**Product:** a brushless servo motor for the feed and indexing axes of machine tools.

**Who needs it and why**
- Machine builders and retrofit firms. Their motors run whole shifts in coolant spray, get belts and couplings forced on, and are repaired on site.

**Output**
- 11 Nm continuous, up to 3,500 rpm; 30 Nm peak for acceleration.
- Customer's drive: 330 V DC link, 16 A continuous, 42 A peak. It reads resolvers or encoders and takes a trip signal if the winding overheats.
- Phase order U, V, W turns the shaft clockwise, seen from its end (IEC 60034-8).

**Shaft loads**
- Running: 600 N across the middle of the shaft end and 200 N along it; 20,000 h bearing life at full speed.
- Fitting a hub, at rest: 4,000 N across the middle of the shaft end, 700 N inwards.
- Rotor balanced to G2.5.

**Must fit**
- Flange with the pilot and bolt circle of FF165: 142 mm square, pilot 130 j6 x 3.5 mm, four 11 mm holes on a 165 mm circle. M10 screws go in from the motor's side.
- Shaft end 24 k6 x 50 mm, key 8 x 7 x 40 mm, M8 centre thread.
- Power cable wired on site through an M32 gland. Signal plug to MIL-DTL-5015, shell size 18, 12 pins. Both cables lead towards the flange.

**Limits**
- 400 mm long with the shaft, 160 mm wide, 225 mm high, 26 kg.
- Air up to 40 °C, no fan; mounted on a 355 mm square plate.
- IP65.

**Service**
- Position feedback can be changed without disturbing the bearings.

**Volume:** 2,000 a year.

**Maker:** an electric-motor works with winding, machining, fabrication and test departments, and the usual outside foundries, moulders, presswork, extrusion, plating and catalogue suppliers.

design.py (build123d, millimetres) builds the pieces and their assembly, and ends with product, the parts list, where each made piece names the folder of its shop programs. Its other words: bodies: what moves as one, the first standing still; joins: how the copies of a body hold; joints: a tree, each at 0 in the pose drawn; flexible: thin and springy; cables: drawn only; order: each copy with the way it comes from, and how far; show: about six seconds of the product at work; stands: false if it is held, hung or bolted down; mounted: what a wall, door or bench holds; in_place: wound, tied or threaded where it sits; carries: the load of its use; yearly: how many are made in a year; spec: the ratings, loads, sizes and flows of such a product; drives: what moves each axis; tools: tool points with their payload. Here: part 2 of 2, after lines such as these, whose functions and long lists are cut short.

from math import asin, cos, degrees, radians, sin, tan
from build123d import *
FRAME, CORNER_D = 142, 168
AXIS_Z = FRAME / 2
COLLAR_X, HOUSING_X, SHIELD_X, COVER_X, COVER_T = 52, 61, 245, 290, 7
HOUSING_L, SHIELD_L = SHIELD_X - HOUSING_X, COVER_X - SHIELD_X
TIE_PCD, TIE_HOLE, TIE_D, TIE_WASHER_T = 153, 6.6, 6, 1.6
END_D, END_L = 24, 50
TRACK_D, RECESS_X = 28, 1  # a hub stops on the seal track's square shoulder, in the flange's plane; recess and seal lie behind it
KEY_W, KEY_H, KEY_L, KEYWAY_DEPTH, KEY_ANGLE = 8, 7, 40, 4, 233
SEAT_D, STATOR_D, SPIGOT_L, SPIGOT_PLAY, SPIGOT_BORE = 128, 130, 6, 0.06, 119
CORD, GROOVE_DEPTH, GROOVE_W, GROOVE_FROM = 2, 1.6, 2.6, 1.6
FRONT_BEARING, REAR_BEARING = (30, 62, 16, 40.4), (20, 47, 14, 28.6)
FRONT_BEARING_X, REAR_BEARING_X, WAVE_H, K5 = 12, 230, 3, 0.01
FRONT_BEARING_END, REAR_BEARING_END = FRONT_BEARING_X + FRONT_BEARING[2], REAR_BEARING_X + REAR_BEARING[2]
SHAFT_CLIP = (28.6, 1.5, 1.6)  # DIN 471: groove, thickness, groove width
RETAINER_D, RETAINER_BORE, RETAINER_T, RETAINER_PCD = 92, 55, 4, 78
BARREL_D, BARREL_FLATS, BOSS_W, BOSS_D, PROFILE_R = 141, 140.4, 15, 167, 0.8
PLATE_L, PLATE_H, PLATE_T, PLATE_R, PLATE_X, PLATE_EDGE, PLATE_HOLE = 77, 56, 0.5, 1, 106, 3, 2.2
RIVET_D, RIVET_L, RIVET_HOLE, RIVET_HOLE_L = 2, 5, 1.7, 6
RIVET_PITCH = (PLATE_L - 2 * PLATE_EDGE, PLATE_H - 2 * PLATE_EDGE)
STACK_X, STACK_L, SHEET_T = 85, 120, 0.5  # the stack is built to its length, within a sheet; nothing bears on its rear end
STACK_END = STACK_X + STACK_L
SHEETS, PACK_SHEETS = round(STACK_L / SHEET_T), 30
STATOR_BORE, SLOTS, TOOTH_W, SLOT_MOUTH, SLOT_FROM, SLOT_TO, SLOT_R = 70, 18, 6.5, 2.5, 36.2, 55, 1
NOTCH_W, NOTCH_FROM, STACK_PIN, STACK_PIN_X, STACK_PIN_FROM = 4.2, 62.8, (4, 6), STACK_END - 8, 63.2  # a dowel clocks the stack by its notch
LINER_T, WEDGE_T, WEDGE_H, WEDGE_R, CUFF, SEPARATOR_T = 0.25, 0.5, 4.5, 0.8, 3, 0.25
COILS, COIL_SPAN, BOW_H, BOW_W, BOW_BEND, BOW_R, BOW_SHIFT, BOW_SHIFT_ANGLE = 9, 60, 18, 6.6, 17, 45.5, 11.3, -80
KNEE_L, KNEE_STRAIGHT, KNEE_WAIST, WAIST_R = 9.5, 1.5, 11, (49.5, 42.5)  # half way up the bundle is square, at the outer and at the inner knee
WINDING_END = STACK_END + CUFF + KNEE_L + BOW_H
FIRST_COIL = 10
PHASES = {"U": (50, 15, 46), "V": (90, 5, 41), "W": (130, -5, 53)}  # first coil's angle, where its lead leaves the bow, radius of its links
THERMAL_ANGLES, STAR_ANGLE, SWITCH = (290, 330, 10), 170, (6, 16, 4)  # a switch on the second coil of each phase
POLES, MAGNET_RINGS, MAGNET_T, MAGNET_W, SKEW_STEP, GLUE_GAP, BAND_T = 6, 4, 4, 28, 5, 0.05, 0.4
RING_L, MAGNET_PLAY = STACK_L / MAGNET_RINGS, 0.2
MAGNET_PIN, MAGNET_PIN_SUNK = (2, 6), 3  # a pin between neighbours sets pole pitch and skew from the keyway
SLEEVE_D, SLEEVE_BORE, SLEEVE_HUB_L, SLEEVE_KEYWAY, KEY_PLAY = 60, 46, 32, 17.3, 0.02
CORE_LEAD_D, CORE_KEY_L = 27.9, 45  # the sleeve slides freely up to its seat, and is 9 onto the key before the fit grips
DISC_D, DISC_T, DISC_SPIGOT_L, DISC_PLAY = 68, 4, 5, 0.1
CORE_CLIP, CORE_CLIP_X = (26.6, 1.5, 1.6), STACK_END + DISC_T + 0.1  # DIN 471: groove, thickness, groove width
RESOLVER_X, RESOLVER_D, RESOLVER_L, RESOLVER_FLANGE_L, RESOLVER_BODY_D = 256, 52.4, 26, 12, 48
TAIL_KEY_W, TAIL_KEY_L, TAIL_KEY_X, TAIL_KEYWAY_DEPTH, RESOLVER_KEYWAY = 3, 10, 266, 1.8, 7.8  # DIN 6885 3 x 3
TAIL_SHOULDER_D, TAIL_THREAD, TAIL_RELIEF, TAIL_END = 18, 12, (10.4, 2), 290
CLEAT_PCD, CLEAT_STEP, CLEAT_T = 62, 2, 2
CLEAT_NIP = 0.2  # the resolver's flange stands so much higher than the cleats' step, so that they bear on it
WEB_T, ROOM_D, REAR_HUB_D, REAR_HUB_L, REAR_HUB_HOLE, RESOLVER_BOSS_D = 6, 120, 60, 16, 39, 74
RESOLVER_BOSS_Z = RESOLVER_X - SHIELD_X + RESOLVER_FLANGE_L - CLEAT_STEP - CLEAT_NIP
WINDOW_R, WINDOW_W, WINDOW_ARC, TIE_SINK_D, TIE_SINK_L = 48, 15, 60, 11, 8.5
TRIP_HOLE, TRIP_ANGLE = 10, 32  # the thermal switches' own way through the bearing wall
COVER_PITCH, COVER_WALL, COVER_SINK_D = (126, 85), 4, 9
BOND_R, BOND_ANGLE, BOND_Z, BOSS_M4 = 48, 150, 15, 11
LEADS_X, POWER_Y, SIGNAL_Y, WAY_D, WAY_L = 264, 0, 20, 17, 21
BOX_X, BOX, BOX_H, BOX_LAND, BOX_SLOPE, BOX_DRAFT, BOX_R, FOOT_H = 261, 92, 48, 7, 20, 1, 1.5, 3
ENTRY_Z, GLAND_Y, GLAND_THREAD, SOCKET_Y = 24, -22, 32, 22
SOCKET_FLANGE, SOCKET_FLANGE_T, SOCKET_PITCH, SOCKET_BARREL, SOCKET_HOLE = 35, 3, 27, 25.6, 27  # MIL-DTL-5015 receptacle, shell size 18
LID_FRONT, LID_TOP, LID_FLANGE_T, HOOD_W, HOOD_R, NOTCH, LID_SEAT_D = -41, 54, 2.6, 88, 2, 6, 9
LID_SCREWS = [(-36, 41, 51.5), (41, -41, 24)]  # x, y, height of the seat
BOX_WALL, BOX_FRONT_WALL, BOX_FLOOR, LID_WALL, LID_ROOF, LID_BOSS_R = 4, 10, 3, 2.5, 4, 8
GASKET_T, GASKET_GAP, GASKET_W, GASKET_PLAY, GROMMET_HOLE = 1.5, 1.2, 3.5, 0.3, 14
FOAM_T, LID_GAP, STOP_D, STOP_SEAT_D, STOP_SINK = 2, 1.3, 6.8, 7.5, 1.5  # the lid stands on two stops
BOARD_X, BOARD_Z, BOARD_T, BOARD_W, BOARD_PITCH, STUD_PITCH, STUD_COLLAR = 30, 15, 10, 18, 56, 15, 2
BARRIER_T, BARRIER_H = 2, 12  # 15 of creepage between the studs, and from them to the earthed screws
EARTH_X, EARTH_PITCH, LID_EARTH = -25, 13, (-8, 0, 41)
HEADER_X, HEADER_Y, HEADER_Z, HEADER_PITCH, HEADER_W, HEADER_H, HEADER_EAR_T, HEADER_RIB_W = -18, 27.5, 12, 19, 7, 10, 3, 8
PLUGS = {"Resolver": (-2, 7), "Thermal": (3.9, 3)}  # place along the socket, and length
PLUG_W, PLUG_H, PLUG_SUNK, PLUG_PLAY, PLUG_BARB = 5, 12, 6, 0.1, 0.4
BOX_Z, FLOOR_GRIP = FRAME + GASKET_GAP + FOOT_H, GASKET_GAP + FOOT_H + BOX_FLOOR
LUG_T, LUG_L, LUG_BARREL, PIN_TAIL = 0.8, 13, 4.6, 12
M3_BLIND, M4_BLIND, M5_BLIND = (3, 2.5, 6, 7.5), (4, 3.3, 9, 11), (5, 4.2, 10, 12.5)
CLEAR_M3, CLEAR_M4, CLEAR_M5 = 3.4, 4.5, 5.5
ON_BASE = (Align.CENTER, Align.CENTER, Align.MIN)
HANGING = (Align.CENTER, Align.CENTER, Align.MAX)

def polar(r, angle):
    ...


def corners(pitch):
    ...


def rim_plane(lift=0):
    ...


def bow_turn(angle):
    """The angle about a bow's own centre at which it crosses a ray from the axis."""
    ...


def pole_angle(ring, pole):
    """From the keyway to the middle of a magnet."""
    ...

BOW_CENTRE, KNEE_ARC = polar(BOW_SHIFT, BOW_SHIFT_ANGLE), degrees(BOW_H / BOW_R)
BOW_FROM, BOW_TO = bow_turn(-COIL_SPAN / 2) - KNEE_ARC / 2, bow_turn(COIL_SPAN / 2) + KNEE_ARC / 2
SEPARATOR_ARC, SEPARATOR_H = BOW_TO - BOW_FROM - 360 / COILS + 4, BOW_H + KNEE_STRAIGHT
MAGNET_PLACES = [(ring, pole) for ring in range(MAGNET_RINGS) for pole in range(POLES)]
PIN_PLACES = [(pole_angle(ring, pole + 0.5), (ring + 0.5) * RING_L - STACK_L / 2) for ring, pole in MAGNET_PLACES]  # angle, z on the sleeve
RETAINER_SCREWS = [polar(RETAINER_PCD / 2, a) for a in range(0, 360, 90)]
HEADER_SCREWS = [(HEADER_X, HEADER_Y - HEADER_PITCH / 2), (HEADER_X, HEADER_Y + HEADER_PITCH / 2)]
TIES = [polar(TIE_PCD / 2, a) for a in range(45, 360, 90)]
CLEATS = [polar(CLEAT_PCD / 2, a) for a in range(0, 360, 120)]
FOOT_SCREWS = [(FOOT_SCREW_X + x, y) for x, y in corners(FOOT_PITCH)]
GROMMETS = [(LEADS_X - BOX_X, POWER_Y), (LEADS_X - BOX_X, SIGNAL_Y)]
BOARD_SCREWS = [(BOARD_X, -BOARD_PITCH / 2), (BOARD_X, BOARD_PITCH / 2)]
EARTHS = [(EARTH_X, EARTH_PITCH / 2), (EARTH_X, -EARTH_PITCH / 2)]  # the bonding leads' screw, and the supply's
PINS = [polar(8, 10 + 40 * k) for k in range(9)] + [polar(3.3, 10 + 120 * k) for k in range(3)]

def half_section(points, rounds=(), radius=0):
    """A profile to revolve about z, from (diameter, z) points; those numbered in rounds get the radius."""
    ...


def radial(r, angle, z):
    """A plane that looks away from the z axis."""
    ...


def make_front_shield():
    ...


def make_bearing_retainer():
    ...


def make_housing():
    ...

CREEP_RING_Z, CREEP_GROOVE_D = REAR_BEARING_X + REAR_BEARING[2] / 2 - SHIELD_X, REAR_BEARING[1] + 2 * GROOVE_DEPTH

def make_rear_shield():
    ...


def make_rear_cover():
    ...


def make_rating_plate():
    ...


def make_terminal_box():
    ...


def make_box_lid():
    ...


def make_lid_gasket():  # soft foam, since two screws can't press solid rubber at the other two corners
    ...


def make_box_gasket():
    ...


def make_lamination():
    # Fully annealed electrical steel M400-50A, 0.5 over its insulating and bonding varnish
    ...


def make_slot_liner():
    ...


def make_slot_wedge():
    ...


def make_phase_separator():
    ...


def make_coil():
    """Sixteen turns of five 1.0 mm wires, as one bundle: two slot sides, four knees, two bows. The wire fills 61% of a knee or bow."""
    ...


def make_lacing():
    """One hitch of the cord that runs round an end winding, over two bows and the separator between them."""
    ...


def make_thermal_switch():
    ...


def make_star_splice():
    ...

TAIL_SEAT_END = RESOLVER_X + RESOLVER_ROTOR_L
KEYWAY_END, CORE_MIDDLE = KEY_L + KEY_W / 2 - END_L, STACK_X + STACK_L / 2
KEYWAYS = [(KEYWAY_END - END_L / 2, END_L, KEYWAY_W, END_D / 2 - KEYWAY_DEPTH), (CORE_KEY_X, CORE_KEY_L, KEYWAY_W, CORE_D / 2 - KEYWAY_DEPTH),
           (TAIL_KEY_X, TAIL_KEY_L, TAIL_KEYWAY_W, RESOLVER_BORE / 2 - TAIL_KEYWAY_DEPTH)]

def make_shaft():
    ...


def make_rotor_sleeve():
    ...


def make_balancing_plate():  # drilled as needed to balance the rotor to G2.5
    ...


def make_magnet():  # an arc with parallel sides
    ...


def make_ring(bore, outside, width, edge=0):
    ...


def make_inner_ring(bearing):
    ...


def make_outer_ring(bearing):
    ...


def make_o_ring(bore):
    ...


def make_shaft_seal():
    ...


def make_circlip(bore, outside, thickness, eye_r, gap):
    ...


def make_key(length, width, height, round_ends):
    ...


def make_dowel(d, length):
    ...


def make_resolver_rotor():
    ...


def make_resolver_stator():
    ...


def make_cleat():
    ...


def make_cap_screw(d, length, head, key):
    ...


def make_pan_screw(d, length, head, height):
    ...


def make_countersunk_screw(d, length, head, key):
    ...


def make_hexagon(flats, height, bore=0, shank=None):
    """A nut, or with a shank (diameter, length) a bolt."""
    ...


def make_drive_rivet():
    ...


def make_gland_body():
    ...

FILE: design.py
def make_gland_cap():
    with BuildPart() as cap:
        with BuildSketch(Plane.XY.offset(8)):
            RegularPolygon(19, 6, major_radius=False, rotation=25)
        extrude(amount=5)
        revolve(half_section([(0, 8), (38, 8), (41, 9), (41, 12), (38, 13), (0, 13)]), Axis.Z, mode=Mode.INTERSECT)
        revolve(half_section([(0, 13), (37.5, 13), (37.5, 22.5), (0, 22.5)], (2,), 1.5), Axis.Z)
        revolve(half_section([(0, 8), (34, 8), (34, 21), (26, 21), (26, 22.5), (0, 22.5)]), Axis.Z, mode=Mode.SUBTRACT)
    return cap.part


def make_gland_insert():
    with BuildPart() as insert:
        revolve(half_section([(20, 8), (30, 8), (30, 21), (23, 21), (20, 19.5)]), Axis.Z)
    return insert.part


def make_receptacle_shell():
    with BuildPart() as shell:
        with BuildSketch():
            RectangleRounded(SOCKET_FLANGE, SOCKET_FLANGE, 4)
            with GridLocations(SOCKET_PITCH, SOCKET_PITCH, 2, 2):
                Circle(CLEAR_M3 / 2, mode=Mode.SUBTRACT)
        extrude(amount=SOCKET_FLANGE_T)
        # thread 1 1/8-18 for the plug's coupling nut, drawn as rings
        crests = [(d, 8 + k * 25.4 / 18 + z) for k in range(9) for d, z in ((27.4, 0), (28.6, 0.4), (28.6, 0.7), (27.4, 1.1))]
        revolve(half_section([(0, -9), (SOCKET_BARREL, -9), (SOCKET_BARREL, 0), (27.4, 0), *crests, (27.4, 20.5), (0, 20.5)]), Axis.Z)
        revolve(half_section([(0, -9), (20, -9), (20, -8), (21.5, -8), (21.5, 7), (20, 7), (20, 8), (24.5, 8), (24.5, 20.5), (0, 20.5)]), Axis.Z, mode=Mode.SUBTRACT)
        with Locations((0, 11.8, 8)):
            Box(1.6, 1.6, 11, align=ON_BASE)  # polarising key
    return shell.part


def make_receptacle_insert():
    pin = make_receptacle_pin()
    with BuildPart() as insert:
        revolve(half_section([(0, -8), (21.5, -8), (21.5, 7), (20, 7), (20, 8), (0, 8)]), Axis.Z)
        with Locations(*PINS):
            add(pin, mode=Mode.SUBTRACT)
    return insert.part


def make_receptacle_pin():
    with BuildPart() as pin:
        revolve(half_section([(0, -PIN_TAIL), (1.6, -PIN_TAIL), (1.6, -1), (2.6, -1), (2.6, 1), (1.6, 1), (1.6, 15.5), (0.8, 16), (0, 16)]), Axis.Z)
    return pin.part


def make_receptacle_gasket():
    with BuildPart() as gasket:
        with BuildSketch():
            RectangleRounded(SOCKET_FLANGE + 1, SOCKET_FLANGE + 1, 4)
            Circle(SOCKET_HOLE / 2, mode=Mode.SUBTRACT)
            with GridLocations(SOCKET_PITCH, SOCKET_PITCH, 2, 2):
                Circle(M3_BLIND[0] / 2, mode=Mode.SUBTRACT)
        extrude(amount=GASKET_T)
    return gasket.part


def make_grommet():
    waist = GROMMET_HOLE + 0.2
    with BuildPart() as grommet:
        revolve(half_section([(11, -FLOOR_GRIP - 3), (GROMMET_HOLE - 0.6, -FLOOR_GRIP - 3), (GROMMET_HOLE + 1.6, -FLOOR_GRIP), (waist, -FLOOR_GRIP),
                              (waist, 0), (18, 0), (18, 1.5), (11, 1.5)], (6,), 1), Axis.Z)
    return grommet.part


def make_terminal_board():
    with BuildPart() as board:
        with BuildSketch():
            SlotOverall(BOARD_PITCH + BOSS_M4, BOARD_W, rotation=90)
        extrude(amount=BOARD_T / 2)
        Box(BOARD_W, 3 * STUD_PITCH + BARRIER_T, BOARD_T, align=ON_BASE)
        with GridLocations(0, STUD_PITCH, 1, 4):
            Box(BOARD_W, BARRIER_T, BOARD_T + BARRIER_H, align=ON_BASE)
        with GridLocations(0, BOARD_PITCH, 1, 2):
            Hole(CLEAR_M4 / 2)
        with Locations((0, 0, BOARD_T)):
            with GridLocations(0, STUD_PITCH, 1, 3):
                Cylinder(2, BOARD_T / 2, align=HANGING, mode=Mode.SUBTRACT)
    return board.part


def make_signal_plug(length, play=0):
    """A housing with one corner cut off as its key and a latching barb; with play, its room in the socket."""
    x, y = PLUG_W / 2 + play, length / 2 + play
    with BuildPart(mode=Mode.PRIVATE) as plug:
        with BuildSketch():
            Polygon((-x, 1 - y), (1 - x, -y), (x, -y), (x, y), (-x, y), align=None)
        extrude(amount=PLUG_H)
        with BuildSketch(Plane.XZ):
            Polygon((x, 1.5 - play), (x + PLUG_BARB, 3), (x + PLUG_BARB, 3.5 + play), (x, 3.5 + play), align=None)
        extrude(amount=1 + play, both=True)
    return plug.part


def make_signal_socket():
    rooms = [Pos(0, y, HEADER_H - PLUG_SUNK) * make_signal_plug(length, PLUG_PLAY) for y, length in PLUGS.values()]
    with BuildPart() as socket:
        with BuildSketch():
            SlotCenterToCenter(HEADER_PITCH, HEADER_W - 0.6, rotation=90)
        extrude(amount=HEADER_EAR_T)
        Box(HEADER_W, HEADER_PITCH - 6, HEADER_H, align=ON_BASE)
        with GridLocations(0, HEADER_PITCH, 1, 2):
            Hole(CLEAR_M3 / 2)
        add(rooms, mode=Mode.SUBTRACT)
    return socket.part


def make_terminal_stud():
    with BuildPart() as stud:
        revolve(half_section([(0, -BOARD_T / 2), (4, -BOARD_T / 2), (4, 0), (8, 0), (8, STUD_COLLAR), (4, STUD_COLLAR), (4, 14.5), (3.2, 15), (0, 15)]), Axis.Z)
    return stud.part


def make_ring_lug():
    with BuildPart() as lug:
        with BuildSketch():
            Circle(4)
            with Locations((4, 0)):
                Rectangle(8, 4)
            Circle(2.15, mode=Mode.SUBTRACT)
        extrude(amount=LUG_T)
        with BuildSketch(Plane.YZ.offset(6)):
            with Locations((0, LUG_BARREL / 2)):
                Circle(LUG_BARREL / 2)
        extrude(amount=LUG_L - 6)
    return lug.part


# ---------------------------------------------------------------- places

def at(x, turn=0):
    """On the motor's axis, x behind the flange face, turned about the axis."""
    return Pos(x, 0, AXIS_Z) * Plane.YZ.location * Rot(0, 0, turn)


def keyed(x):
    return at(x, KEY_ANGLE)


def on_bow(coil, angle=0):
    """On the rear bow of the coil at that angle, so far round from its middle; y runs along the bow."""
    return at(WINDING_END, coil) * Pos(BOW_CENTRE) * Rot(0, 0, bow_turn(angle)) * Pos(BOW_R, 0)


def on_sleeve(ring, pole):
    return keyed(STACK_X + (ring + 0.5) * RING_L) * Rot(0, 0, pole_angle(ring, pole))


def in_keyway(number, middle=None):
    return keyed(0) * radial(KEYWAYS[number][3], 0, middle or KEYWAYS[number][0]).location


def in_box(x, y, z):
    return Pos(BOX_X + x, y, BOX_Z + z)


def in_socket(plug):
    return in_box(HEADER_X, HEADER_Y + PLUGS[plug][0], HEADER_Z + HEADER_H - PLUG_SUNK)


def on_wall(y, out=0):
    """On the box's front wall, pointing at the flange."""
    return in_box(-BOX / 2 - out, y, ENTRY_Z) * Plane((0, 0, 0), x_dir=(0, -1, 0), z_dir=(-1, 0, 0)).location


FLIP = Rot(180, 0, 0)
ON_SIDE = Pos(PLATE_X, -BARREL_D / 2, AXIS_Z) * Rot(90, 0, 0)
O_RING_AT, SQUEEZE = GROOVE_FROM + GROOVE_W / 2, (GASKET_T - GASKET_GAP) / 2
STUDS = [(BOARD_X, k * STUD_PITCH) for k in (1, 0, -1)]  # U, V, W
LUG_Z, LOCK_T, NUT_H, WASHER_T = BOARD_Z + BOARD_T + STUD_COLLAR, 0.8, 3.2, 0.8
TAIL_WASHER_T, BOX_WASHER_T, STUD_WASHER_T = 1.5, 1.6, 0.9
CLEAT_X, TAIL_WASHER_X = SHIELD_X + RESOLVER_BOSS_Z + CLEAT_NIP, TAIL_SEAT_END + 1
ON_BOND = at(SHIELD_X + BOND_Z) * Pos(polar(BOND_R, BOND_ANGLE))
ON_LID, ON_EARTH = in_box(*LID_EARTH) * FLIP, in_box(*EARTHS[0], BOARD_Z + LOCK_T)
BOND_TURN, LID_TURN, LID_LEAD_TURN = 35, 30, -55
COIL_ANGLES = [FIRST_COIL + k * 360 / COILS for k in range(COILS)]
BOWS_X = (STACK_X - CUFF - KNEE_L, STACK_END + CUFF + KNEE_L)

if __name__ == "__main__":
    lamination, liner, wedge, coil, magnet = make_lamination(), make_slot_liner(), make_slot_wedge(), make_coil(), make_magnet()
    plate, o_ring, cleat, lug, grommet = make_balancing_plate(), make_o_ring(SEAT_D - 2 * CORD), make_cleat(), make_ring_lug(), make_grommet()
    collar_bolt = make_hexagon(10, 4, shank=(TIE_D, 25))
    tie_washer, box_washer, stud_washer = make_ring(6.1, 9.9, TIE_WASHER_T), make_ring(5.1, 8.8, BOX_WASHER_T), make_ring(4.1, 7.6, STUD_WASHER_T)
    shield_screw, box_screw = make_cap_screw(TIE_D, 55, 10, 5), make_cap_screw(5, 16, 8.5, 4)
    board_screw, cleat_screw = make_cap_screw(4, 12, 7, 3), make_cap_screw(3, 8, 5.5, 2.5)
    lid_screw, earth_screw, receptacle_screw = make_pan_screw(4, 12, 8, 3.1), make_pan_screw(4, 8, 8, 3.1), make_pan_screw(3, 8, 5.6, 2.4)
    cover_screw, rivet = make_countersunk_screw(4, 16, COVER_SINK_D, 2.5), make_drive_rivet()
    stud, nut, washer, lock = make_terminal_stud(), make_hexagon(7, NUT_H, 4), make_ring(4.3, 9, WASHER_T), make_ring(4.3, 8, LOCK_T)
    pin, separator, hitch, switch = make_receptacle_pin(), make_phase_separator(), make_lacing(), make_thermal_switch()
    retainer_screw, magnet_pin = make_cap_screw(5, 12, 8.5, 4), make_ring(1.2, *MAGNET_PIN)
    assembly = Compound(children=[
        at(0) * make_front_shield(),  # Front shield-1
        at(HOUSING_X) * make_housing(),  # Housing-1
        at(SHIELD_X) * make_rear_shield(),  # Rear shield-1
        at(COVER_X) * make_rear_cover(),  # Rear cover-1
        *[at(COLLAR_X - TIE_WASHER_T) * Pos(p) * tie_washer for p in TIES],  # Collar washer
        *[at(COLLAR_X - TIE_WASHER_T) * Pos(p) * FLIP * Rot(0, 0, 15) * collar_bolt for p in TIES],  # Collar bolt
        *[at(COVER_X - TIE_SINK_L) * Pos(p) * tie_washer for p in TIES],  # Shield washer
        *[at(COVER_X - TIE_SINK_L + TIE_WASHER_T) * Pos(p) * shield_screw for p in TIES],  # Shield screw
        *[at(COVER_X + COVER_T) * Pos(p) * cover_screw for p in corners(COVER_PITCH)],  # Cover screw
        at(HOUSING_X + O_RING_AT) * o_ring,  # O-ring-1
        at(COVER_X - O_RING_AT) * o_ring,  # O-ring-2
        at(SHIELD_X - O_RING_AT) * make_o_ring(STATOR_D - 2 * CORD),  # Shield O-ring-1
        at(SHIELD_X + CREEP_RING_Z) * make_o_ring(REAR_BEARING[1] - 0.5),  # Bearing O-ring-1
        ON_SIDE * make_rating_plate(),  # Rating plate-1
        *[ON_SIDE * Pos(x, y, PLATE_T) * rivet for x, y in corners(RIVET_PITCH)],  # Drive rivet
        *[at(STACK_X + k * SHEET_T) * lamination for k in range(SHEETS)],  # Lamination
        at(0) * radial(STACK_PIN_FROM, -90, STACK_PIN_X).location * make_dowel(*STACK_PIN),  # Stack dowel-1
        *[at(STACK_X - CUFF, k * 360 / SLOTS) * liner for k in range(SLOTS)],  # Slot liner
        *[at(STACK_X - CUFF, k * 360 / SLOTS) * wedge for k in range(SLOTS)],  # Slot wedge
        *[at(CORE_MIDDLE, a) * coil for a in COIL_ANGLES],  # Coil
        *[at(x, a) * Pos(BOW_CENTRE) * Rot(0, 0, BOW_TO - SEPARATOR_ARC) * separator for x in (BOWS_X[0] - BOW_H, WINDING_END - SEPARATOR_H) for a in COIL_ANGLES],  # Phase separator
        *[at(x, a + 180 / COILS) * way * hitch for x, way in zip(BOWS_X, (FLIP, Pos())) for a in COIL_ANGLES],  # Lacing
        *[on_bow(a) * switch for a in THERMAL_ANGLES],  # Thermal switch
        on_bow(STAR_ANGLE) * make_star_splice(),  # Star splice-1
        keyed(0) * make_shaft(),  # Shaft-1
        in_keyway(0, KEY_L / 2 - END_L) * make_key(KEY_L, KEY_W, KEY_H, False),  # Output key-1
        in_keyway(1) * make_key(CORE_KEY_L, KEY_W, KEY_H, True),  # Sleeve key-1
        in_keyway(2) * make_key(TAIL_KEY_L, TAIL_KEY_W, TAIL_KEY_W, True),  # Resolver key-1
        keyed(CORE_MIDDLE) * make_rotor_sleeve(),  # Rotor sleeve-1
        keyed(STACK_X - DISC_T) * plate,  # Balancing plate-1
        keyed(STACK_END + DISC_T) * FLIP * plate,  # Balancing plate-2
        keyed(CORE_CLIP_X) * make_circlip(CORE_CLIP[0], 34, CORE_CLIP[1], 14.8, 2),  # Core circlip-1
        *[keyed(CORE_MIDDLE) * radial(SLEEVE_D / 2 - MAGNET_PIN_SUNK, *p).location * magnet_pin for p in PIN_PLACES],  # Magnet pin
        *[on_sleeve(*p) * magnet for p in MAGNET_PLACES[0::2]],  # Magnet
        *[on_sleeve(*p) * magnet for p in MAGNET_PLACES[1::2]],  # South magnet
        keyed(STACK_X) * make_ring(SLEEVE_D + 2 * MAGNET_T, SLEEVE_D + 2 * (MAGNET_T + BAND_T), STACK_L),  # Rotor band-1
        at(FRONT_BEARING_X) * make_inner_ring(FRONT_BEARING),  # Front bearing inner-1
        at(FRONT_BEARING_X) * make_outer_ring(FRONT_BEARING),  # Front bearing outer-1
        at(REAR_BEARING_X) * make_inner_ring(REAR_BEARING),  # Rear bearing inner-1
        at(REAR_BEARING_X) * make_outer_ring(REAR_BEARING),  # Rear bearing outer-1
        at(FRONT_BEARING_X - SHAFT_CLIP[1]) * make_circlip(SHAFT_CLIP[0], 37, SHAFT_CLIP[1], 16.4, 2),  # Shaft circlip-1
        at(FRONT_BEARING_END) * make_bearing_retainer(),  # Bearing retainer-1
        *[at(FRONT_BEARING_END + RETAINER_T) * Pos(p) * retainer_screw for p in RETAINER_SCREWS],  # Retainer screw
        at(REAR_BEARING_END) * make_ring(40.5, 46.5, WAVE_H),  # Wave spring-1
        at(RECESS_X) * make_shaft_seal(),  # Shaft seal-1
        at(RESOLVER_X) * make_resolver_stator(),  # Resolver stator-1
        keyed(RESOLVER_X + 1) * make_resolver_rotor(),  # Resolver rotor-1
        keyed(TAIL_WASHER_X) * make_ring(13, 18, TAIL_WASHER_T),  # Resolver washer-1
        keyed(TAIL_WASHER_X + TAIL_WASHER_T) * make_hexagon(18, 6, TAIL_THREAD),  # Resolver nut-1
        *[at(CLEAT_X) * Pos(p) * cleat for p in CLEATS],  # Resolver cleat
        *[at(CLEAT_X + CLEAT_STEP + CLEAT_T) * Pos(p) * cleat_screw for p in CLEATS],  # Cleat screw
        in_box(0, 0, -FOOT_H - GASKET_GAP - SQUEEZE) * make_box_gasket(),  # Box gasket-1
        in_box(0, 0, 0) * make_terminal_box(),  # Terminal box-1
        *[in_box(x, y, BOX_FLOOR) * box_washer for x, y in FOOT_SCREWS],  # Box washer
        *[in_box(x, y, BOX_FLOOR + BOX_WASHER_T) * box_screw for x, y in FOOT_SCREWS],  # Box screw
        *[in_box(x, y, BOX_FLOOR) * grommet for x, y in GROMMETS],  # Grommet
        in_box(0, 0, 0) * rim_plane(LID_GAP - FOAM_T).location * make_lid_gasket(),  # Lid gasket-1
        in_box(0, 0, 0) * make_box_lid(),  # Box lid-1
        *[in_box(*p) * lid_screw for p in LID_SCREWS],  # Lid screw
        in_box(BOARD_X, 0, BOARD_Z) * make_terminal_board(),  # Terminal board-1
        *[in_box(x, y, BOARD_Z + BOARD_T / 2) * board_screw for x, y in BOARD_SCREWS],  # Board screw
        *[in_box(x, y, BOARD_Z + BOARD_T) * stud for x, y in STUDS],  # Terminal stud
        *[in_box(x, y, LUG_Z) * Rot(0, 0, 180) * lug for x, y in STUDS],  # Ring lug
        ON_EARTH * lug,  # Ring lug-4
        ON_BOND * Pos(0, 0, LOCK_T) * Rot(0, 0, BOND_TURN) * lug,  # Ring lug-5
        ON_EARTH * Pos(0, 0, LUG_T) * Rot(0, 0, LID_LEAD_TURN) * lug,  # Ring lug-6
        ON_LID * Pos(0, 0, LOCK_T) * Rot(0, 0, LID_TURN) * lug,  # Ring lug-7
        *[in_box(x, y, LUG_Z + LUG_T + z) * nut for z in (0, NUT_H + WASHER_T + STUD_WASHER_T) for x, y in STUDS],  # Terminal nut
        *[in_box(x, y, LUG_Z + LUG_T + NUT_H) * washer for x, y in STUDS],  # Terminal washer
        in_box(*EARTHS[1], BOARD_Z + LOCK_T) * washer,  # Terminal washer-4
        *[in_box(x, y, LUG_Z + LUG_T + NUT_H + WASHER_T) * stud_washer for x, y in STUDS],  # Stud washer
        *[in_box(x, y, BOARD_Z) * lock for x, y in EARTHS],  # Toothed washer
        ON_BOND * lock,  # Toothed washer-3
        ON_LID * lock,  # Toothed washer-4
        ON_EARTH * Pos(0, 0, 2 * LUG_T) * make_pan_screw(4, 10, 8, 3.1),  # Bond screw-1
        ON_LID * Pos(0, 0, LOCK_T + LUG_T) * earth_screw,  # Earth screw-1
        in_box(*EARTHS[1], BOARD_Z + LOCK_T + WASHER_T) * earth_screw,  # Earth screw-2
        ON_BOND * Pos(0, 0, LOCK_T + LUG_T) * earth_screw,  # Earth screw-3
        in_box(HEADER_X, HEADER_Y, HEADER_Z) * make_signal_socket(),  # Signal socket-1
        *[in_box(x, y, HEADER_Z + HEADER_EAR_T) * receptacle_screw for x, y in HEADER_SCREWS],  # Socket screw
        in_socket("Resolver") * make_signal_plug(PLUGS["Resolver"][1]),  # Resolver plug-1
        in_socket("Thermal") * make_signal_plug(PLUGS["Thermal"][1]),  # Thermal plug-1
        on_wall(GLAND_Y) * make_gland_body(),  # Gland body-1
        on_wall(GLAND_Y, GROOVE_DEPTH / 2) * make_o_ring(GLAND_THREAD),  # Gland O-ring-1
        on_wall(GLAND_Y) * make_gland_cap(),  # Gland cap-1
        on_wall(GLAND_Y) * make_gland_insert(),  # Gland insert-1
        on_wall(SOCKET_Y, -SQUEEZE) * make_receptacle_gasket(),  # Receptacle gasket-1
        on_wall(SOCKET_Y, GASKET_GAP) * make_receptacle_shell(),  # Receptacle shell-1
        on_wall(SOCKET_Y, GASKET_GAP) * make_receptacle_insert(),  # Receptacle insert-1
        *[on_wall(SOCKET_Y, GASKET_GAP) * Pos(p) * pin for p in PINS],  # Receptacle pin
        *[on_wall(SOCKET_Y, GASKET_GAP + SOCKET_FLANGE_T) * Pos(p) * receptacle_screw for p in corners((SOCKET_PITCH, SOCKET_PITCH))],  # Receptacle screw
    ])


def on_axis(x, y=0, z=0):
    return [x, y, AXIS_Z + z]


def copies(name, count, first=1):
    return [f"{name}-{k}" for k in range(first, first + count)]


def thread(male, d, pitch, start, end):
    return {"male": male, "d": d, "pitch": pitch, "from": [0, 0, start], "to": [0, 0, end]}


def put(names, way=None, travel=0):
    step = {"put": [names] if isinstance(names, str) else names}
    return {**step, "from": way, "travel": travel} if way else step


def round_axis(x, r, angle):
    return on_axis(x, *polar(r, angle))


def tangent(angle, rise=0):
    return [rise, *polar(1, angle + 90)]


def from_keyway(angle):
    return [0, *polar(1, KEY_ANGLE + angle)]


def wire(d, colour, *points):
    return {"d": d, "finish": f"{colour} plastic", "through": [["frame", [round(v, 2) for v in p], [round(v, 3) for v in way]] for p, way in points]}

def through_floor(y, offset):
    """Up through the rear shield's wall and a grommet."""
    return [([LEADS_X + offset[0], y + offset[1], z], ABOVE) for z in (FRAME - 2, BOX_Z + BOX_FLOOR + 2)]


def along(place, point, way):
    """A point and a heading, given in a place's own axes."""
    start = (place * Pos(point)).position
    return start, (place * Pos(Vector(point) + Vector(way))).position - start


def from_lug(place, way=1):
    return along(place, (LUG_L, 0, LUG_BARREL / 2), (way, 0, 0))


def round_winding(rise, r, angles, way):
    return [(round_axis(WINDING_END + rise, r, a), [way * v for v in tangent(a)]) for a in angles]


def phase_wires(phase, colour, stud, offset):
    """The lead from a phase's first coil to its terminal, two links to its other coils, and the tail to the star point."""
    first, lead, r = PHASES[phase]
    last = first + 120
    wires = [wire(3, colour, (on_bow(first, lead).position, REAR), (round_axis(SHIELD_X + 3, WINDOW_R - 2, first + lead), REAR),
                  *through_floor(POWER_Y, offset), from_lug(in_box(*STUDS[stud], LUG_Z) * Rot(0, 0, 180), -1))]
    for coil in (first, first - 120):
        wires.append(wire(2.2, colour, along(on_bow(coil, -14), (0, 0, 0), (0, -1, 0.6)), *round_winding(5.5, r, range(coil - 36, coil - 85, -24), -1),
                          along(on_bow(coil - 120, 14), (0, 0, 0), (0, -1, -0.6))))
    side = -1 if last == STAR_ANGLE else 1
    return [*wires, wire(2.2, colour, along(on_bow(last, 3 * side - 13), (0, 0, 0), (0, -side, 0.7)), *round_winding(4, r, range(last - 36, STAR_ANGLE + 30, -24), -1),
                         along(on_bow(STAR_ANGLE), (1.2 * (stud - 1.5) * (side > 0), 6 * side, 3), (0, -side, 0)))]


def sensor_wire(k, d, colour, plug, contact, *start):
    """From a sensor, through the second grommet, to a contact of its plug."""
    x, y = polar(2.6, 45 * k - 100)
    return wire(d, colour, *start, (on_axis(LEADS_X + x, SIGNAL_Y + y, 54), ABOVE), *through_floor(SIGNAL_Y, (x, y)),
                (in_box((HEADER_X + LEADS_X - BOX_X) / 2, HEADER_Y + PLUGS[plug][0] + contact[1] - 1, 38 - contact[0]).position, FRONT),
                along(in_socket(plug), (*contact, PLUG_H), BELOW))


def switch_end(number, end, way):
    return along(on_bow(THERMAL_ANGLES[number]), (0, end * SWITCH[1] / 2, SWITCH[2] / 2), (0, way, 0))


def through_wall(r):
    return round_axis(SHIELD_X + WEB_T / 2, r, TRIP_ANGLE), REAR


def socket_wire(k, colour):
    """From the signal socket to a pin's crimp barrel."""
    return wire(1.1, colour, (in_box(HEADER_X - HEADER_W / 2, HEADER_Y + 1.4 * (k - 3.5), HEADER_Z + 2).position, FRONT),
                ((on_wall(SOCKET_Y, GASKET_GAP) * Pos(*PINS[k], -PIN_TAIL)).position, FRONT))


FRONT, REAR, ABOVE, BELOW, SIDE = [-1, 0, 0], [1, 0, 0], [0, 0, 1], [0, 0, -1], [0, -1, 0]
KEY_WAY = from_keyway(0)
BLACK = "black paint"
LAMINATIONS, LINERS, WEDGES = copies("Lamination", SHEETS), copies("Slot liner", SLOTS), copies("Slot wedge", SLOTS)
PACKS = [LAMINATIONS[k:k + PACK_SHEETS] for k in range(0, SHEETS, PACK_SHEETS)]
WINDING, SEPARATORS, HITCHES = copies("Coil", COILS), copies("Phase separator", 2 * COILS), copies("Lacing", 2 * COILS)
MAGNETS = [name for pair in zip(copies("Magnet", len(MAGNET_PLACES) // 2), copies("South magnet", len(MAGNET_PLACES) // 2)) for name in pair]
MAGNET_PINS, SWITCHES = copies("Magnet pin", len(PIN_PLACES)), copies("Thermal switch", len(THERMAL_ANGLES))
SIGNAL_COLOURS = ("red", "white", "yellow", "blue", "orange", "black", "white", "white")
MAGNET = "arc magnet, sintered NdFeB N35UH, 180 C, R34 x R30 x 28 x 29.8, magnetised radially"
FIXED_BEARING = "deep groove ball bearing 6206-2Z/C3, 30x62x16, polyurea grease for 150 C"
FLOATING_BEARING = "deep groove ball bearing 6204-2Z/C3, 20x47x14, polyurea grease for 150 C"
RESOLVER = "frameless resolver size 21, two poles, 7 V 10 kHz"
GLAND = "cable gland M32x1.5 with strain relief, nickel-plated brass, IP68"
RECEPTACLE = "circular flange receptacle MIL-DTL-5015, shell size 18, 12 removable crimp pins, IP67"
TERMINALS = "motor terminal board, three M4 studs between barriers, 500 V 25 A"

product = {
    "name": "Brushless servo motor, frame 142",
    "yearly": 2000,
    "pieces": {
        "Front shield": {"folder": "front_shield", "material": "cast iron", "finish": BLACK},  # flange face and pilot stay bare
        "Housing": {"folder": "housing", "material": "aluminium 6063-T6", "finish": BLACK},
        "Rear shield": {"folder": "rear_shield", "material": "aluminium A356", "finish": BLACK},
        "Rear cover": {"folder": "rear_cover", "material": "aluminium A356", "finish": BLACK},
        "Terminal box": {"folder": "terminal_box", "material": "aluminium A356", "finish": BLACK},
        "Box lid": {"folder": "box_lid", "material": "aluminium A380", "finish": BLACK},
        "Rating plate": {"folder": "rating_plate", "material": "aluminium 5052-H32", "finish": "aluminium"},
        "Bearing retainer": {"folder": "bearing_retainer", "material": "structural steel S355", "finish": "zinc steel"},
        "Box gasket": {"folder": "box_gasket", "material": "rubber FKM", "finish": "black rubber"},
        "Lid gasket": {"folder": "lid_gasket", "material": "foam", "finish": "black rubber"},  # closed-cell EPDM foam, self-adhesive on the lid's side
        "Lamination": {"folder": "lamination", "material": "electrical steel M400-50A", "finish": "steel"},
        "Slot liner": {"folder": "slot_liner", "material": "PET", "finish": "white plastic", "flexible": True},  # film, pinched to go in
        "Slot wedge": {"folder": "slot_wedge", "material": "PET", "finish": "white plastic", "flexible": True},
        "Phase separator": {"folder": "phase_separator", "material": "PET", "finish": "white plastic", "flexible": True},
        "Shaft": {"folder": "shaft", "material": "steel C45", "finish": "steel"},
        "Rotor sleeve": {"folder": "rotor_sleeve", "material": "mild steel S235", "finish": "steel"},
        "Balancing plate": {"folder": "balancing_plate", "material": "aluminium 6061-T6", "finish": "aluminium"},
        "Coil": {"bought": "enamelled copper wire 1.0 mm class F, 16 turns of 5, 16 A", "material": "copper", "finish": "copper", "grams": 255},
        "Lacing": {"bought": "glass lacing cord 1 mm, class F", "material": "fabric", "finish": "white plastic", "grams": 0.2},
        "Thermal switch": {"bought": "thermal switch 135 C, normally closed, 250 V 2.5 A, cap and leads with reinforced insulation, tested at 4 kV", "finish": "white plastic", "grams": 2},
        "Star splice": {"bought": "insulated crimp splice 10 mm2", "finish": "yellow plastic", "grams": 3},
        "Magnet": {"bought": f"{MAGNET}, north outward", "finish": "nickel", "grams": 26},
        "South magnet": {"bought": f"{MAGNET}, south outward", "finish": "nickel", "grams": 26},
        "Magnet pin": {"bought": "spring pin ISO 8752 2x6, non-magnetic", "material": "stainless steel 304", "finish": "stainless steel"},
        "Stack dowel": {"bought": "ISO2338 4x6"},  # set with sealing compound
        "Rotor band": {"bought": "glass banding tape in epoxy resin", "finish": "#c9b26b plastic", "grams": 19},
        "Output key": {"bought": "parallel key DIN 6885 B 8x7x40", "material": "steel C45", "finish": "steel"},
        "Sleeve key": {"bought": "parallel key DIN 6885 A 8x7x45", "material": "steel C45", "finish": "steel"},
        "Resolver key": {"bought": "parallel key DIN 6885 A 3x3x10", "material": "steel C45", "finish": "steel"},
        # Shields, since the shaft seal closes the motor; clearance C3, since the inner rings sit tight and run hotter than the outer ones
        "Front bearing inner": {"bought": FIXED_BEARING, "material": "bearing steel 100Cr6", "finish": "steel", "grams": 55},
        "Front bearing outer": {"bought": FIXED_BEARING, "material": "bearing steel 100Cr6", "finish": "steel", "grams": 145},
        "Rear bearing inner": {"bought": FLOATING_BEARING, "material": "bearing steel 100Cr6", "finish": "steel", "grams": 36},
        "Rear bearing outer": {"bought": FLOATING_BEARING, "material": "bearing steel 100Cr6", "finish": "steel", "grams": 74},
        "Shaft circlip": {"bought": "circlip DIN 471 30x1.5", "material": "spring steel", "finish": "blackened steel", "flexible": True},
        "Core circlip": {"bought": "circlip DIN 471 28x1.5", "material": "spring steel", "finish": "blackened steel", "flexible": True},
        "Wave spring": {"bought": "wave spring washer for a 47 mm bearing, free height 5, 130 N at 3", "material": "spring steel", "finish": "blackened steel", "grams": 4},
        "Shaft seal": {"bought": "radial shaft seal with dust lip 28x35x5, greased", "material": "rubber FKM", "finish": "black rubber", "grams": 3},
        "O-ring": {"bought": "ORING 124x2", "material": "rubber FKM"},
        "Shield O-ring": {"bought": "ORING 126x2", "material": "rubber FKM"},
        "Bearing O-ring": {"bought": "ORING 46.5x2", "material": "rubber FKM"},
        "Resolver stator": {"bought": RESOLVER, "finish": "stainless steel", "grams": 190},
        "Resolver rotor": {"bought": RESOLVER, "finish": "steel", "grams": 90},
        "Resolver washer": {"bought": "serrated safety washer 13x18x1.5", "material": "spring steel", "finish": "blackened steel"},
        "Resolver nut": {"bought": "ISO4035 M12x1"},
        "Resolver cleat": {"bought": "servo mounting cleat for M3", "material": "stainless steel 303", "finish": "stainless steel"},
        "Cleat screw": {"bought": "ISO4762 M3x8"},  # retainer, cleat, board, socket and receptacle screws go in with thread locker
        "Retainer screw": {"bought": "ISO4762 M5x12"},
        "Collar bolt": {"bought": "ISO4017 M6x25", "finish": "blackened steel"},
        "Collar washer": {"bought": "spring lock washer DIN 7980 6", "material": "spring steel", "finish": "blackened steel"},
        "Shield washer": {"bought": "spring lock washer DIN 7980 6", "material": "spring steel", "finish": "blackened steel"},
        "Box washer": {"bought": "spring lock washer DIN 7980 5", "material": "spring steel", "finish": "zinc steel"},
        "Stud washer": {"bought": "spring lock washer DIN 127 4", "material": "spring steel", "finish": "zinc steel"},
        "Shield screw": {"bought": "ISO4762 M6x55"},
        "Cover screw": {"bought": "ISO10642 M4x16", "finish": "blackened steel"},
        "Box screw": {"bought": "ISO4762 M5x16"},
        "Lid screw": {"bought": "ISO7045 M4x12", "finish": "blackened steel"},
        "Board screw": {"bought": "ISO4762 M4x12"},
        "Earth screw": {"bought": "ISO7045 M4x8", "finish": "brass"},
        "Bond screw": {"bought": "ISO7045 M4x10", "finish": "brass"},
        "Socket screw": {"bought": "ISO7045 M3x8"},
        "Receptacle screw": {"bought": "ISO7045 M3x8", "finish": "blackened steel"},
        "Drive rivet": {"bought": "hammer drive screw type U 2x5", "material": "stainless steel 304", "finish": "stainless steel",
                        "threads": [thread(True, RIVET_D, -1, 0, -RIVET_L)]},
        "Grommet": {"bought": "rubber grommet for a 14 hole in a 7 wall, bore 11", "material": "silicone", "finish": "black rubber"},
        "Terminal board": {"bought": TERMINALS, "material": "bakelite", "finish": "#7a4a2a plastic"},
        "Terminal stud": {"bought": TERMINALS, "material": "brass C360", "finish": "brass", "threads": [thread(True, 4, 0.7, STUD_COLLAR, 15)]},
        "Terminal nut": {"bought": "ISO4032 M4", "finish": "brass"},
        "Terminal washer": {"bought": "ISO7089 M4", "finish": "brass"},
        "Toothed washer": {"bought": "toothed lock washer DIN 6798 A 4.3", "material": "spring steel", "finish": "zinc steel"},
        "Ring lug": {"bought": "crimp ring terminal DIN 46234 4-2.5", "material": "copper", "finish": "tin"},
        "Signal socket": {"bought": "keyed signal socket, 6 + 2 ways, 2 mm pitch, 125 C", "material": "PA6-GF30 V0", "finish": "black plastic", "grams": 2},
        "Resolver plug": {"bought": "keyed crimp plug, 6 ways, 2 mm pitch, 125 C", "material": "PA6 V0", "finish": "white plastic", "grams": 1},
        "Thermal plug": {"bought": "keyed crimp plug, 2 ways, 2 mm pitch, 125 C", "material": "PA6 V0", "finish": "white plastic", "grams": 0.5},
        "Gland body": {"bought": GLAND, "material": "brass C360", "finish": "nickel", "threads": [thread(True, GLAND_THREAD, 1.5, 0, -9)]},
        "Gland O-ring": {"bought": "ORING 32x2", "material": "rubber NBR"},
        "Gland cap": {"bought": GLAND, "material": "brass C360", "finish": "nickel"},
        "Gland insert": {"bought": GLAND, "material": "rubber NBR", "finish": "black rubber"},
        "Receptacle gasket": {"bought": "flange gasket for a size 18 receptacle", "material": "rubber NBR", "finish": "black rubber"},
        "Receptacle shell": {"bought": RECEPTACLE, "material": "zinc", "finish": "nickel"},
        "Receptacle insert": {"bought": RECEPTACLE, "material": "PBT-GF30 V0", "finish": "black plastic"},
        "Receptacle pin": {"bought": RECEPTACLE, "material": "brass C360", "finish": "gold"},
    },
    "bodies": {
        "frame": ["Housing-1"],
        "rotor": ["Shaft-1", "Output key-1", "Sleeve key-1", "Resolver key-1", "Rotor sleeve-1", *copies("Balancing plate", 2), *MAGNETS, *MAGNET_PINS,
                  "Rotor band-1", "Front bearing inner-1", "Rear bearing inner-1", "Shaft circlip-1", "Core circlip-1",
                  "Resolver rotor-1", "Resolver washer-1", "Resolver nut-1"],
    },
    "joins": [
        # the sheets are bonded into a stack, which is shrunk into the housing; varnish bonds all that lies in or on the winding
        *[[a, b, "glue"] for a, b in zip(LAMINATIONS, LAMINATIONS[1:])],
        *[[sheet, "Housing-1", "press"] for sheet in LAMINATIONS],
        *[[liner, "Lamination-1", "glue"] for liner in LINERS],
        *[[coil, lining[(2 * k + side) % SLOTS], "glue"] for k, coil in enumerate(WINDING) for side in (-1, 2) for lining in (LINERS, WEDGES)],
        *[[separator, coil, "glue"] for separator, coil in zip(SEPARATORS, 2 * WINDING)],
        *[[hitch, coil, "tie"] for hitch, coil in zip(HITCHES, 2 * WINDING)],
        *[[name, WINDING[COIL_ANGLES.index(a)], "glue"] for name, a in zip([*SWITCHES, "Star splice-1"], [*THERMAL_ANGLES, STAR_ANGLE])],
        ["Stack dowel-1", "Housing-1", "press"],
        ["Rotor sleeve-1", "Shaft-1", "press"], *[[plate, "Rotor sleeve-1", "press"] for plate in copies("Balancing plate", 2)],
        ["Output key-1", "Shaft-1", "press"], ["Sleeve key-1", "Shaft-1", "press"], ["Resolver key-1", "Shaft-1", "press"],
        *[[pin, "Rotor sleeve-1", "press"] for pin in MAGNET_PINS],
        *[[magnet, "Rotor sleeve-1", "glue"] for magnet in MAGNETS],
        ["Rotor band-1", "Magnet-1", "glue"],
        ["Front bearing inner-1", "Shaft-1", "press"], ["Rear bearing inner-1", "Shaft-1", "press"],
        ["Shaft circlip-1", "Shaft-1", "snap"], ["Core circlip-1", "Shaft-1", "snap"],
        ["Shaft seal-1", "Front shield-1", "press"],
        ["Rear bearing outer-1", "Bearing O-ring-1", "press"],  # gripped against turning only: it slides as the motor warms
        *[[grommet, "Terminal box-1", "snap"] for grommet in copies("Grommet", 2)],
        *[[f"{plug} plug-1", "Signal socket-1", "snap"] for plug in PLUGS],
        ["Lid gasket-1", "Box lid-1", "glue"],
    ],
    "joints": [{"name": "shaft", "type": "hinge", "on": "frame", "moves": "rotor", "at": on_axis(0), "axis": REAR}],
    # 48 turns a phase give 70 V per 1,000 rpm cold and 63 with the magnets at 120 C: 11.4 and 10.3 Nm at 14 A.
    # The ratings are the hot ones: 11 Nm at 15 A (15.7 A at 3,500 rpm, with the drag), 30 Nm at 42 A.
    # At that speed 95 W in the copper, 120 in the iron and 30 of friction warm the winding by 70 K on a 355 mm plate.
    "drives": [{"joint": "shaft", "by": ["Coil-1", "Magnet-1"], "rated": 11, "peak": 30, "speed": 3500 * 6, "brake": False}],
    "tools": [{"on": "Shaft-1", "at": on_axis(-END_L / 2), "payload_kg": 60}],
    # Power: three phases from the drive's inverter, 330 V link, 16 A steady and 42 A peak, through the gland to studs U, V and W;
    #   2.5 mm2 leads and links in glass sleeving join the three coils of each phase in series, and the phases in star.
    #   Fuses, current limit and stop circuit are the drive's, in its cabinet.
    # Earth: the supply's earth has a screw of its own on the box's floor; from the screw beside it one lead bonds the rear shield,
    #   and another, with slack to lay it aside, the lid. All lugs lie on toothed washers on bare bosses.
    # Resolver: 7 V, 10 kHz, 50 mA from the drive on pins 1 and 2; sine on 3 and 4, cosine on 5 and 6, to its resolver input.
    # Thermal switches: three in series on pins 7 and 8, 24 V, 10 mA, to the drive's trip input. Their double-insulated leads
    #   have their own way through the bearing wall. There is no brake; pins 9 to 12 are spare.
    # Resolver and switches each end in a keyed plug that passes the grommet; the socket is wired to the receptacle in the box.
    "cables": [
        *phase_wires("U", "brown", 0, (0, 3.3)), *phase_wires("V", "black", 1, (3.3, 0)), *phase_wires("W", "grey", 2, (0, -3.3)),
        wire(3, "green", from_lug(ON_BOND * Pos(0, 0, LOCK_T) * Rot(0, 0, BOND_TURN)), *through_floor(POWER_Y, (-3.3, 0)), from_lug(ON_EARTH, -1)),
        wire(3, "green", from_lug(ON_LID * Pos(0, 0, LOCK_T) * Rot(0, 0, LID_TURN)),
             *[(in_box(*p).position, way) for p, way in (((12, -20, 42), SIDE), ((-2, -33, 45), FRONT), ((-16, -22, 44), [0, 1, -0.1]),
                                                         ((-4, -12, 36), [1, 0, -0.6]), ((8, -22, 28), [0, -1, -0.3]), ((-6, -30, 22), [-1, 0.5, -0.2]))],
             from_lug(ON_EARTH * Pos(0, 0, LUG_T) * Rot(0, 0, LID_LEAD_TURN), -1)),
        *[sensor_wire(k, 1.1, SIGNAL_COLOURS[k], "Resolver", (2 * (k % 2) - 1, 2 * (k // 2 - 1)),
                      (round_axis(RESOLVER_X + 20, RESOLVER_BODY_D / 2, 72 - 4 * k), [0, *polar(1, 72 - 4 * k)])) for k in range(6)],
        *[wire(1.6, "white", switch_end(k, 1, 1), switch_end(k + 1, -1, 1)) for k in range(2)],
        sensor_wire(6, 1.6, "white", "Thermal", (-1, 0), switch_end(2, 1, 1), through_wall(WINDOW_R - 1.5)),
        sensor_wire(7, 1.6, "white", "Thermal", (1, 0), switch_end(0, -1, -1), (round_axis(WINDING_END + 4, 53, 276), [0.5, *polar(1, 276)]),
                    *round_winding(7, 57, (283,), 1), *round_winding(1, 57.5, range(305, 375, 23), 1), through_wall(WINDOW_R + 1.5)),
        *[socket_wire(k, colour) for k, colour in enumerate(SIGNAL_COLOURS)],
    ],
    "order": [
        # the sheets are baked into packs on a mandrel, stacked and wound; the hot housing is lowered over them
        *[{"group": f"pack {k + 1}", "steps": [put(pack[0]), *[put(sheet, REAR, 2) for sheet in pack[1:]]]} for k, pack in enumerate(PACKS)],
        put("@pack 1"),
        *[put(f"@pack {k + 1}", REAR, 2) for k in range(1, len(PACKS))],
        put(LINERS, REAR, STACK_L + 2 * CUFF), put(WEDGES, REAR, STACK_L + 2 * CUFF),
        # phase by phase, the coils are wound on a former and drawn in through the slot mouths, the wedges with them
        *[{"put": WINDING[k::len(PHASES)], "in_place": "wound"} for k in range(len(PHASES))],
        put(SEPARATORS[:COILS], FRONT, SEPARATOR_H + 2), put(SEPARATORS[COILS:], REAR, SEPARATOR_H + 2),
        {"put": HITCHES, "in_place": "tied"},
        put([*SWITCHES, "Star splice-1"], REAR, 10),
        {"group": "housing", "steps": [put("Housing-1"), put("Stack dowel-1", BELOW, 10)]},
        put("@housing", FRONT, HOUSING_L + 10),
        {"group": "sleeve", "steps": [
            put("Rotor sleeve-1"), *[put(pin, from_keyway(angle), 8) for pin, (angle, _) in zip(MAGNET_PINS, PIN_PLACES)]]},
        {"group": "fixed bearing", "steps": [put("Bearing retainer-1"), put(["Front bearing inner-1", "Front bearing outer-1"], FRONT, 5)]},
        {"group": "front end", "steps": [put("Front shield-1"), put("O-ring-1", REAR, 10)]},
        {"group": "drive end", "steps": [
            put("Shaft-1"),
            put("Balancing plate-1", REAR, 215),
            put("Sleeve key-1", KEY_WAY, 10), put("Resolver key-1", KEY_WAY, 5),
            put("@sleeve", REAR, 210),
            *[put(magnet, from_keyway(pole_angle(*place)), 10) for magnet, place in zip(MAGNETS, MAGNET_PLACES)],
            put("Balancing plate-2", REAR, 95), put("Core circlip-1", REAR, 85),
            {"put": ["Rotor band-1"], "in_place": "wound"},
            put(["Rear bearing inner-1", "Rear bearing outer-1"], REAR, 65),
            put("@fixed bearing", FRONT, 85), put("Shaft circlip-1", FRONT, 65),
            put("@front end", FRONT, 120),
            put(copies("Retainer screw", 4), REAR, 15),
            put("Shaft seal-1", FRONT, 60)]},
        put("@drive end", FRONT, 235),
        # the collar's bolts come in from the side, behind the flange
        *[{"put": [f"{name}-{k + 1}"], "path": [[-back, 0, 0], [0, y / 2, z / 2]]}
          for name, back in (("Collar washer", 5), ("Collar bolt", 27)) for k, (y, z) in enumerate(TIES)],
        {"group": "rear end", "steps": [
            put("Rear shield-1"),
            put("Shield O-ring-1", FRONT, 16),
            put("Wave spring-1", FRONT, 20),
            put("Bearing O-ring-1", FRONT, 12)]},
        put("@rear end", REAR, 65),
        put(copies("Shield washer", 4), REAR, 10), put(copies("Shield screw", 4), REAR, 65),
        put("Toothed washer-3", REAR, 35), put("Ring lug-5", REAR, 35), put("Earth screw-3", REAR, 40),
        put(["Resolver stator-1", "Resolver rotor-1"], REAR, 40),
        put("Resolver washer-1", REAR, 12), put("Resolver nut-1", REAR, 10),
        {"group": "gland", "steps": [put(["Gland body-1", "Gland cap-1", "Gland insert-1"]), put("Gland O-ring-1", REAR, 12)]},
        {"group": "box", "steps": [
            put("Terminal box-1"),
            put(copies("Grommet", 2), ABOVE, 50),
            put(["Terminal board-1", *copies("Terminal stud", 3)], ABOVE, 40), put(copies("Board screw", 2), ABOVE, 40),
            put("Signal socket-1", ABOVE, 40), put(copies("Socket screw", 2), ABOVE, 40),
            put("Receptacle gasket-1", FRONT, 5),
            put(["Receptacle shell-1", "Receptacle insert-1", *copies("Receptacle pin", len(PINS))], FRONT, 15),
            put(copies("Receptacle screw", 4), FRONT, 28),
            put("@gland", FRONT, 12)]},
        # lugs and plugs are passed up through the grommets from the open rear end
        put("Box gasket-1", ABOVE, 5), put("@box", ABOVE, 10),
        put(copies("Box washer", 4), ABOVE, 50), put(copies("Box screw", 4), ABOVE, 60),
        put(copies("Toothed washer", 2), ABOVE, 40), put(copies("Ring lug", 4), ABOVE, 40),
        put("Ring lug-6", ABOVE, 40), put("Bond screw-1", ABOVE, 40),
        put(copies("Terminal nut", 3), ABOVE, 20), put(copies("Terminal washer", 4), ABOVE, 40), put("Earth screw-2", ABOVE, 40),
        put(copies("Stud washer", 3), ABOVE, 20), put(copies("Terminal nut", 3, 4), ABOVE, 20),
        put([f"{plug} plug-1" for plug in PLUGS], ABOVE, 35),
        # Phasing: direct current from U to V and W pulls the rotor to its zero. The resolver's stator is turned until it reads 0 degrees,
        # counting up clockwise from the shaft end, and only then clamped and covered. The keys keep that zero if a rotor part comes off.
        put(copies("Resolver cleat", 3), REAR, 30), put(copies("Cleat screw", 3), REAR, 30),
        {"group": "cover", "steps": [put("Rear cover-1"), put("O-ring-2", FRONT, 8)]},
        put("@cover", REAR, 15),
        put(copies("Cover screw", 4), REAR, 20),
        {"group": "lid", "steps": [
            put("Box lid-1"), put("Lid gasket-1", BELOW, 35),
            put("Toothed washer-4", BELOW, 25), put("Ring lug-7", BELOW, 25), put("Earth screw-1", BELOW, 25)]},
        put("@lid", ABOVE, 35), put(copies("Lid screw", 2), ABOVE, 45),
        put("Rating plate-1", SIDE, 5), put(copies("Drive rivet", 4), SIDE, 8),
        put("Output key-1", KEY_WAY, 10),
    ],
    "show": [{"move": {"shaft": 90}, "seconds": 1}, {"move": {"shaft": -90}, "seconds": 1}, {"move": {"shaft": 630}, "seconds": 4, "steady": True}],
    "carries": [{"on": ["Shaft-1"], "newtons": 4000}],  # while a pulley or coupling is fitted
    "stands": False,
    "mounted": ["Front shield-1"],
    "spec": {"grams": 23100,
             "size": [END_L + BOX_X + BOX / 2, FRAME, BOX_Z + LID_TOP], "volts": 230, "ip": 65,
             "mates": [["Front shield-1", "PCD 165"], ["Shaft-1", "M8"]],
             # the thrust, like the 4,000 N across the shaft, is that of fitting a hub, at rest
             "loads": [{"on": "Shaft-1", "newtons": 700, "way": REAR, "at": on_axis(-END_L)}, {"joint": "shaft", "newton_metres": 30}]},
}
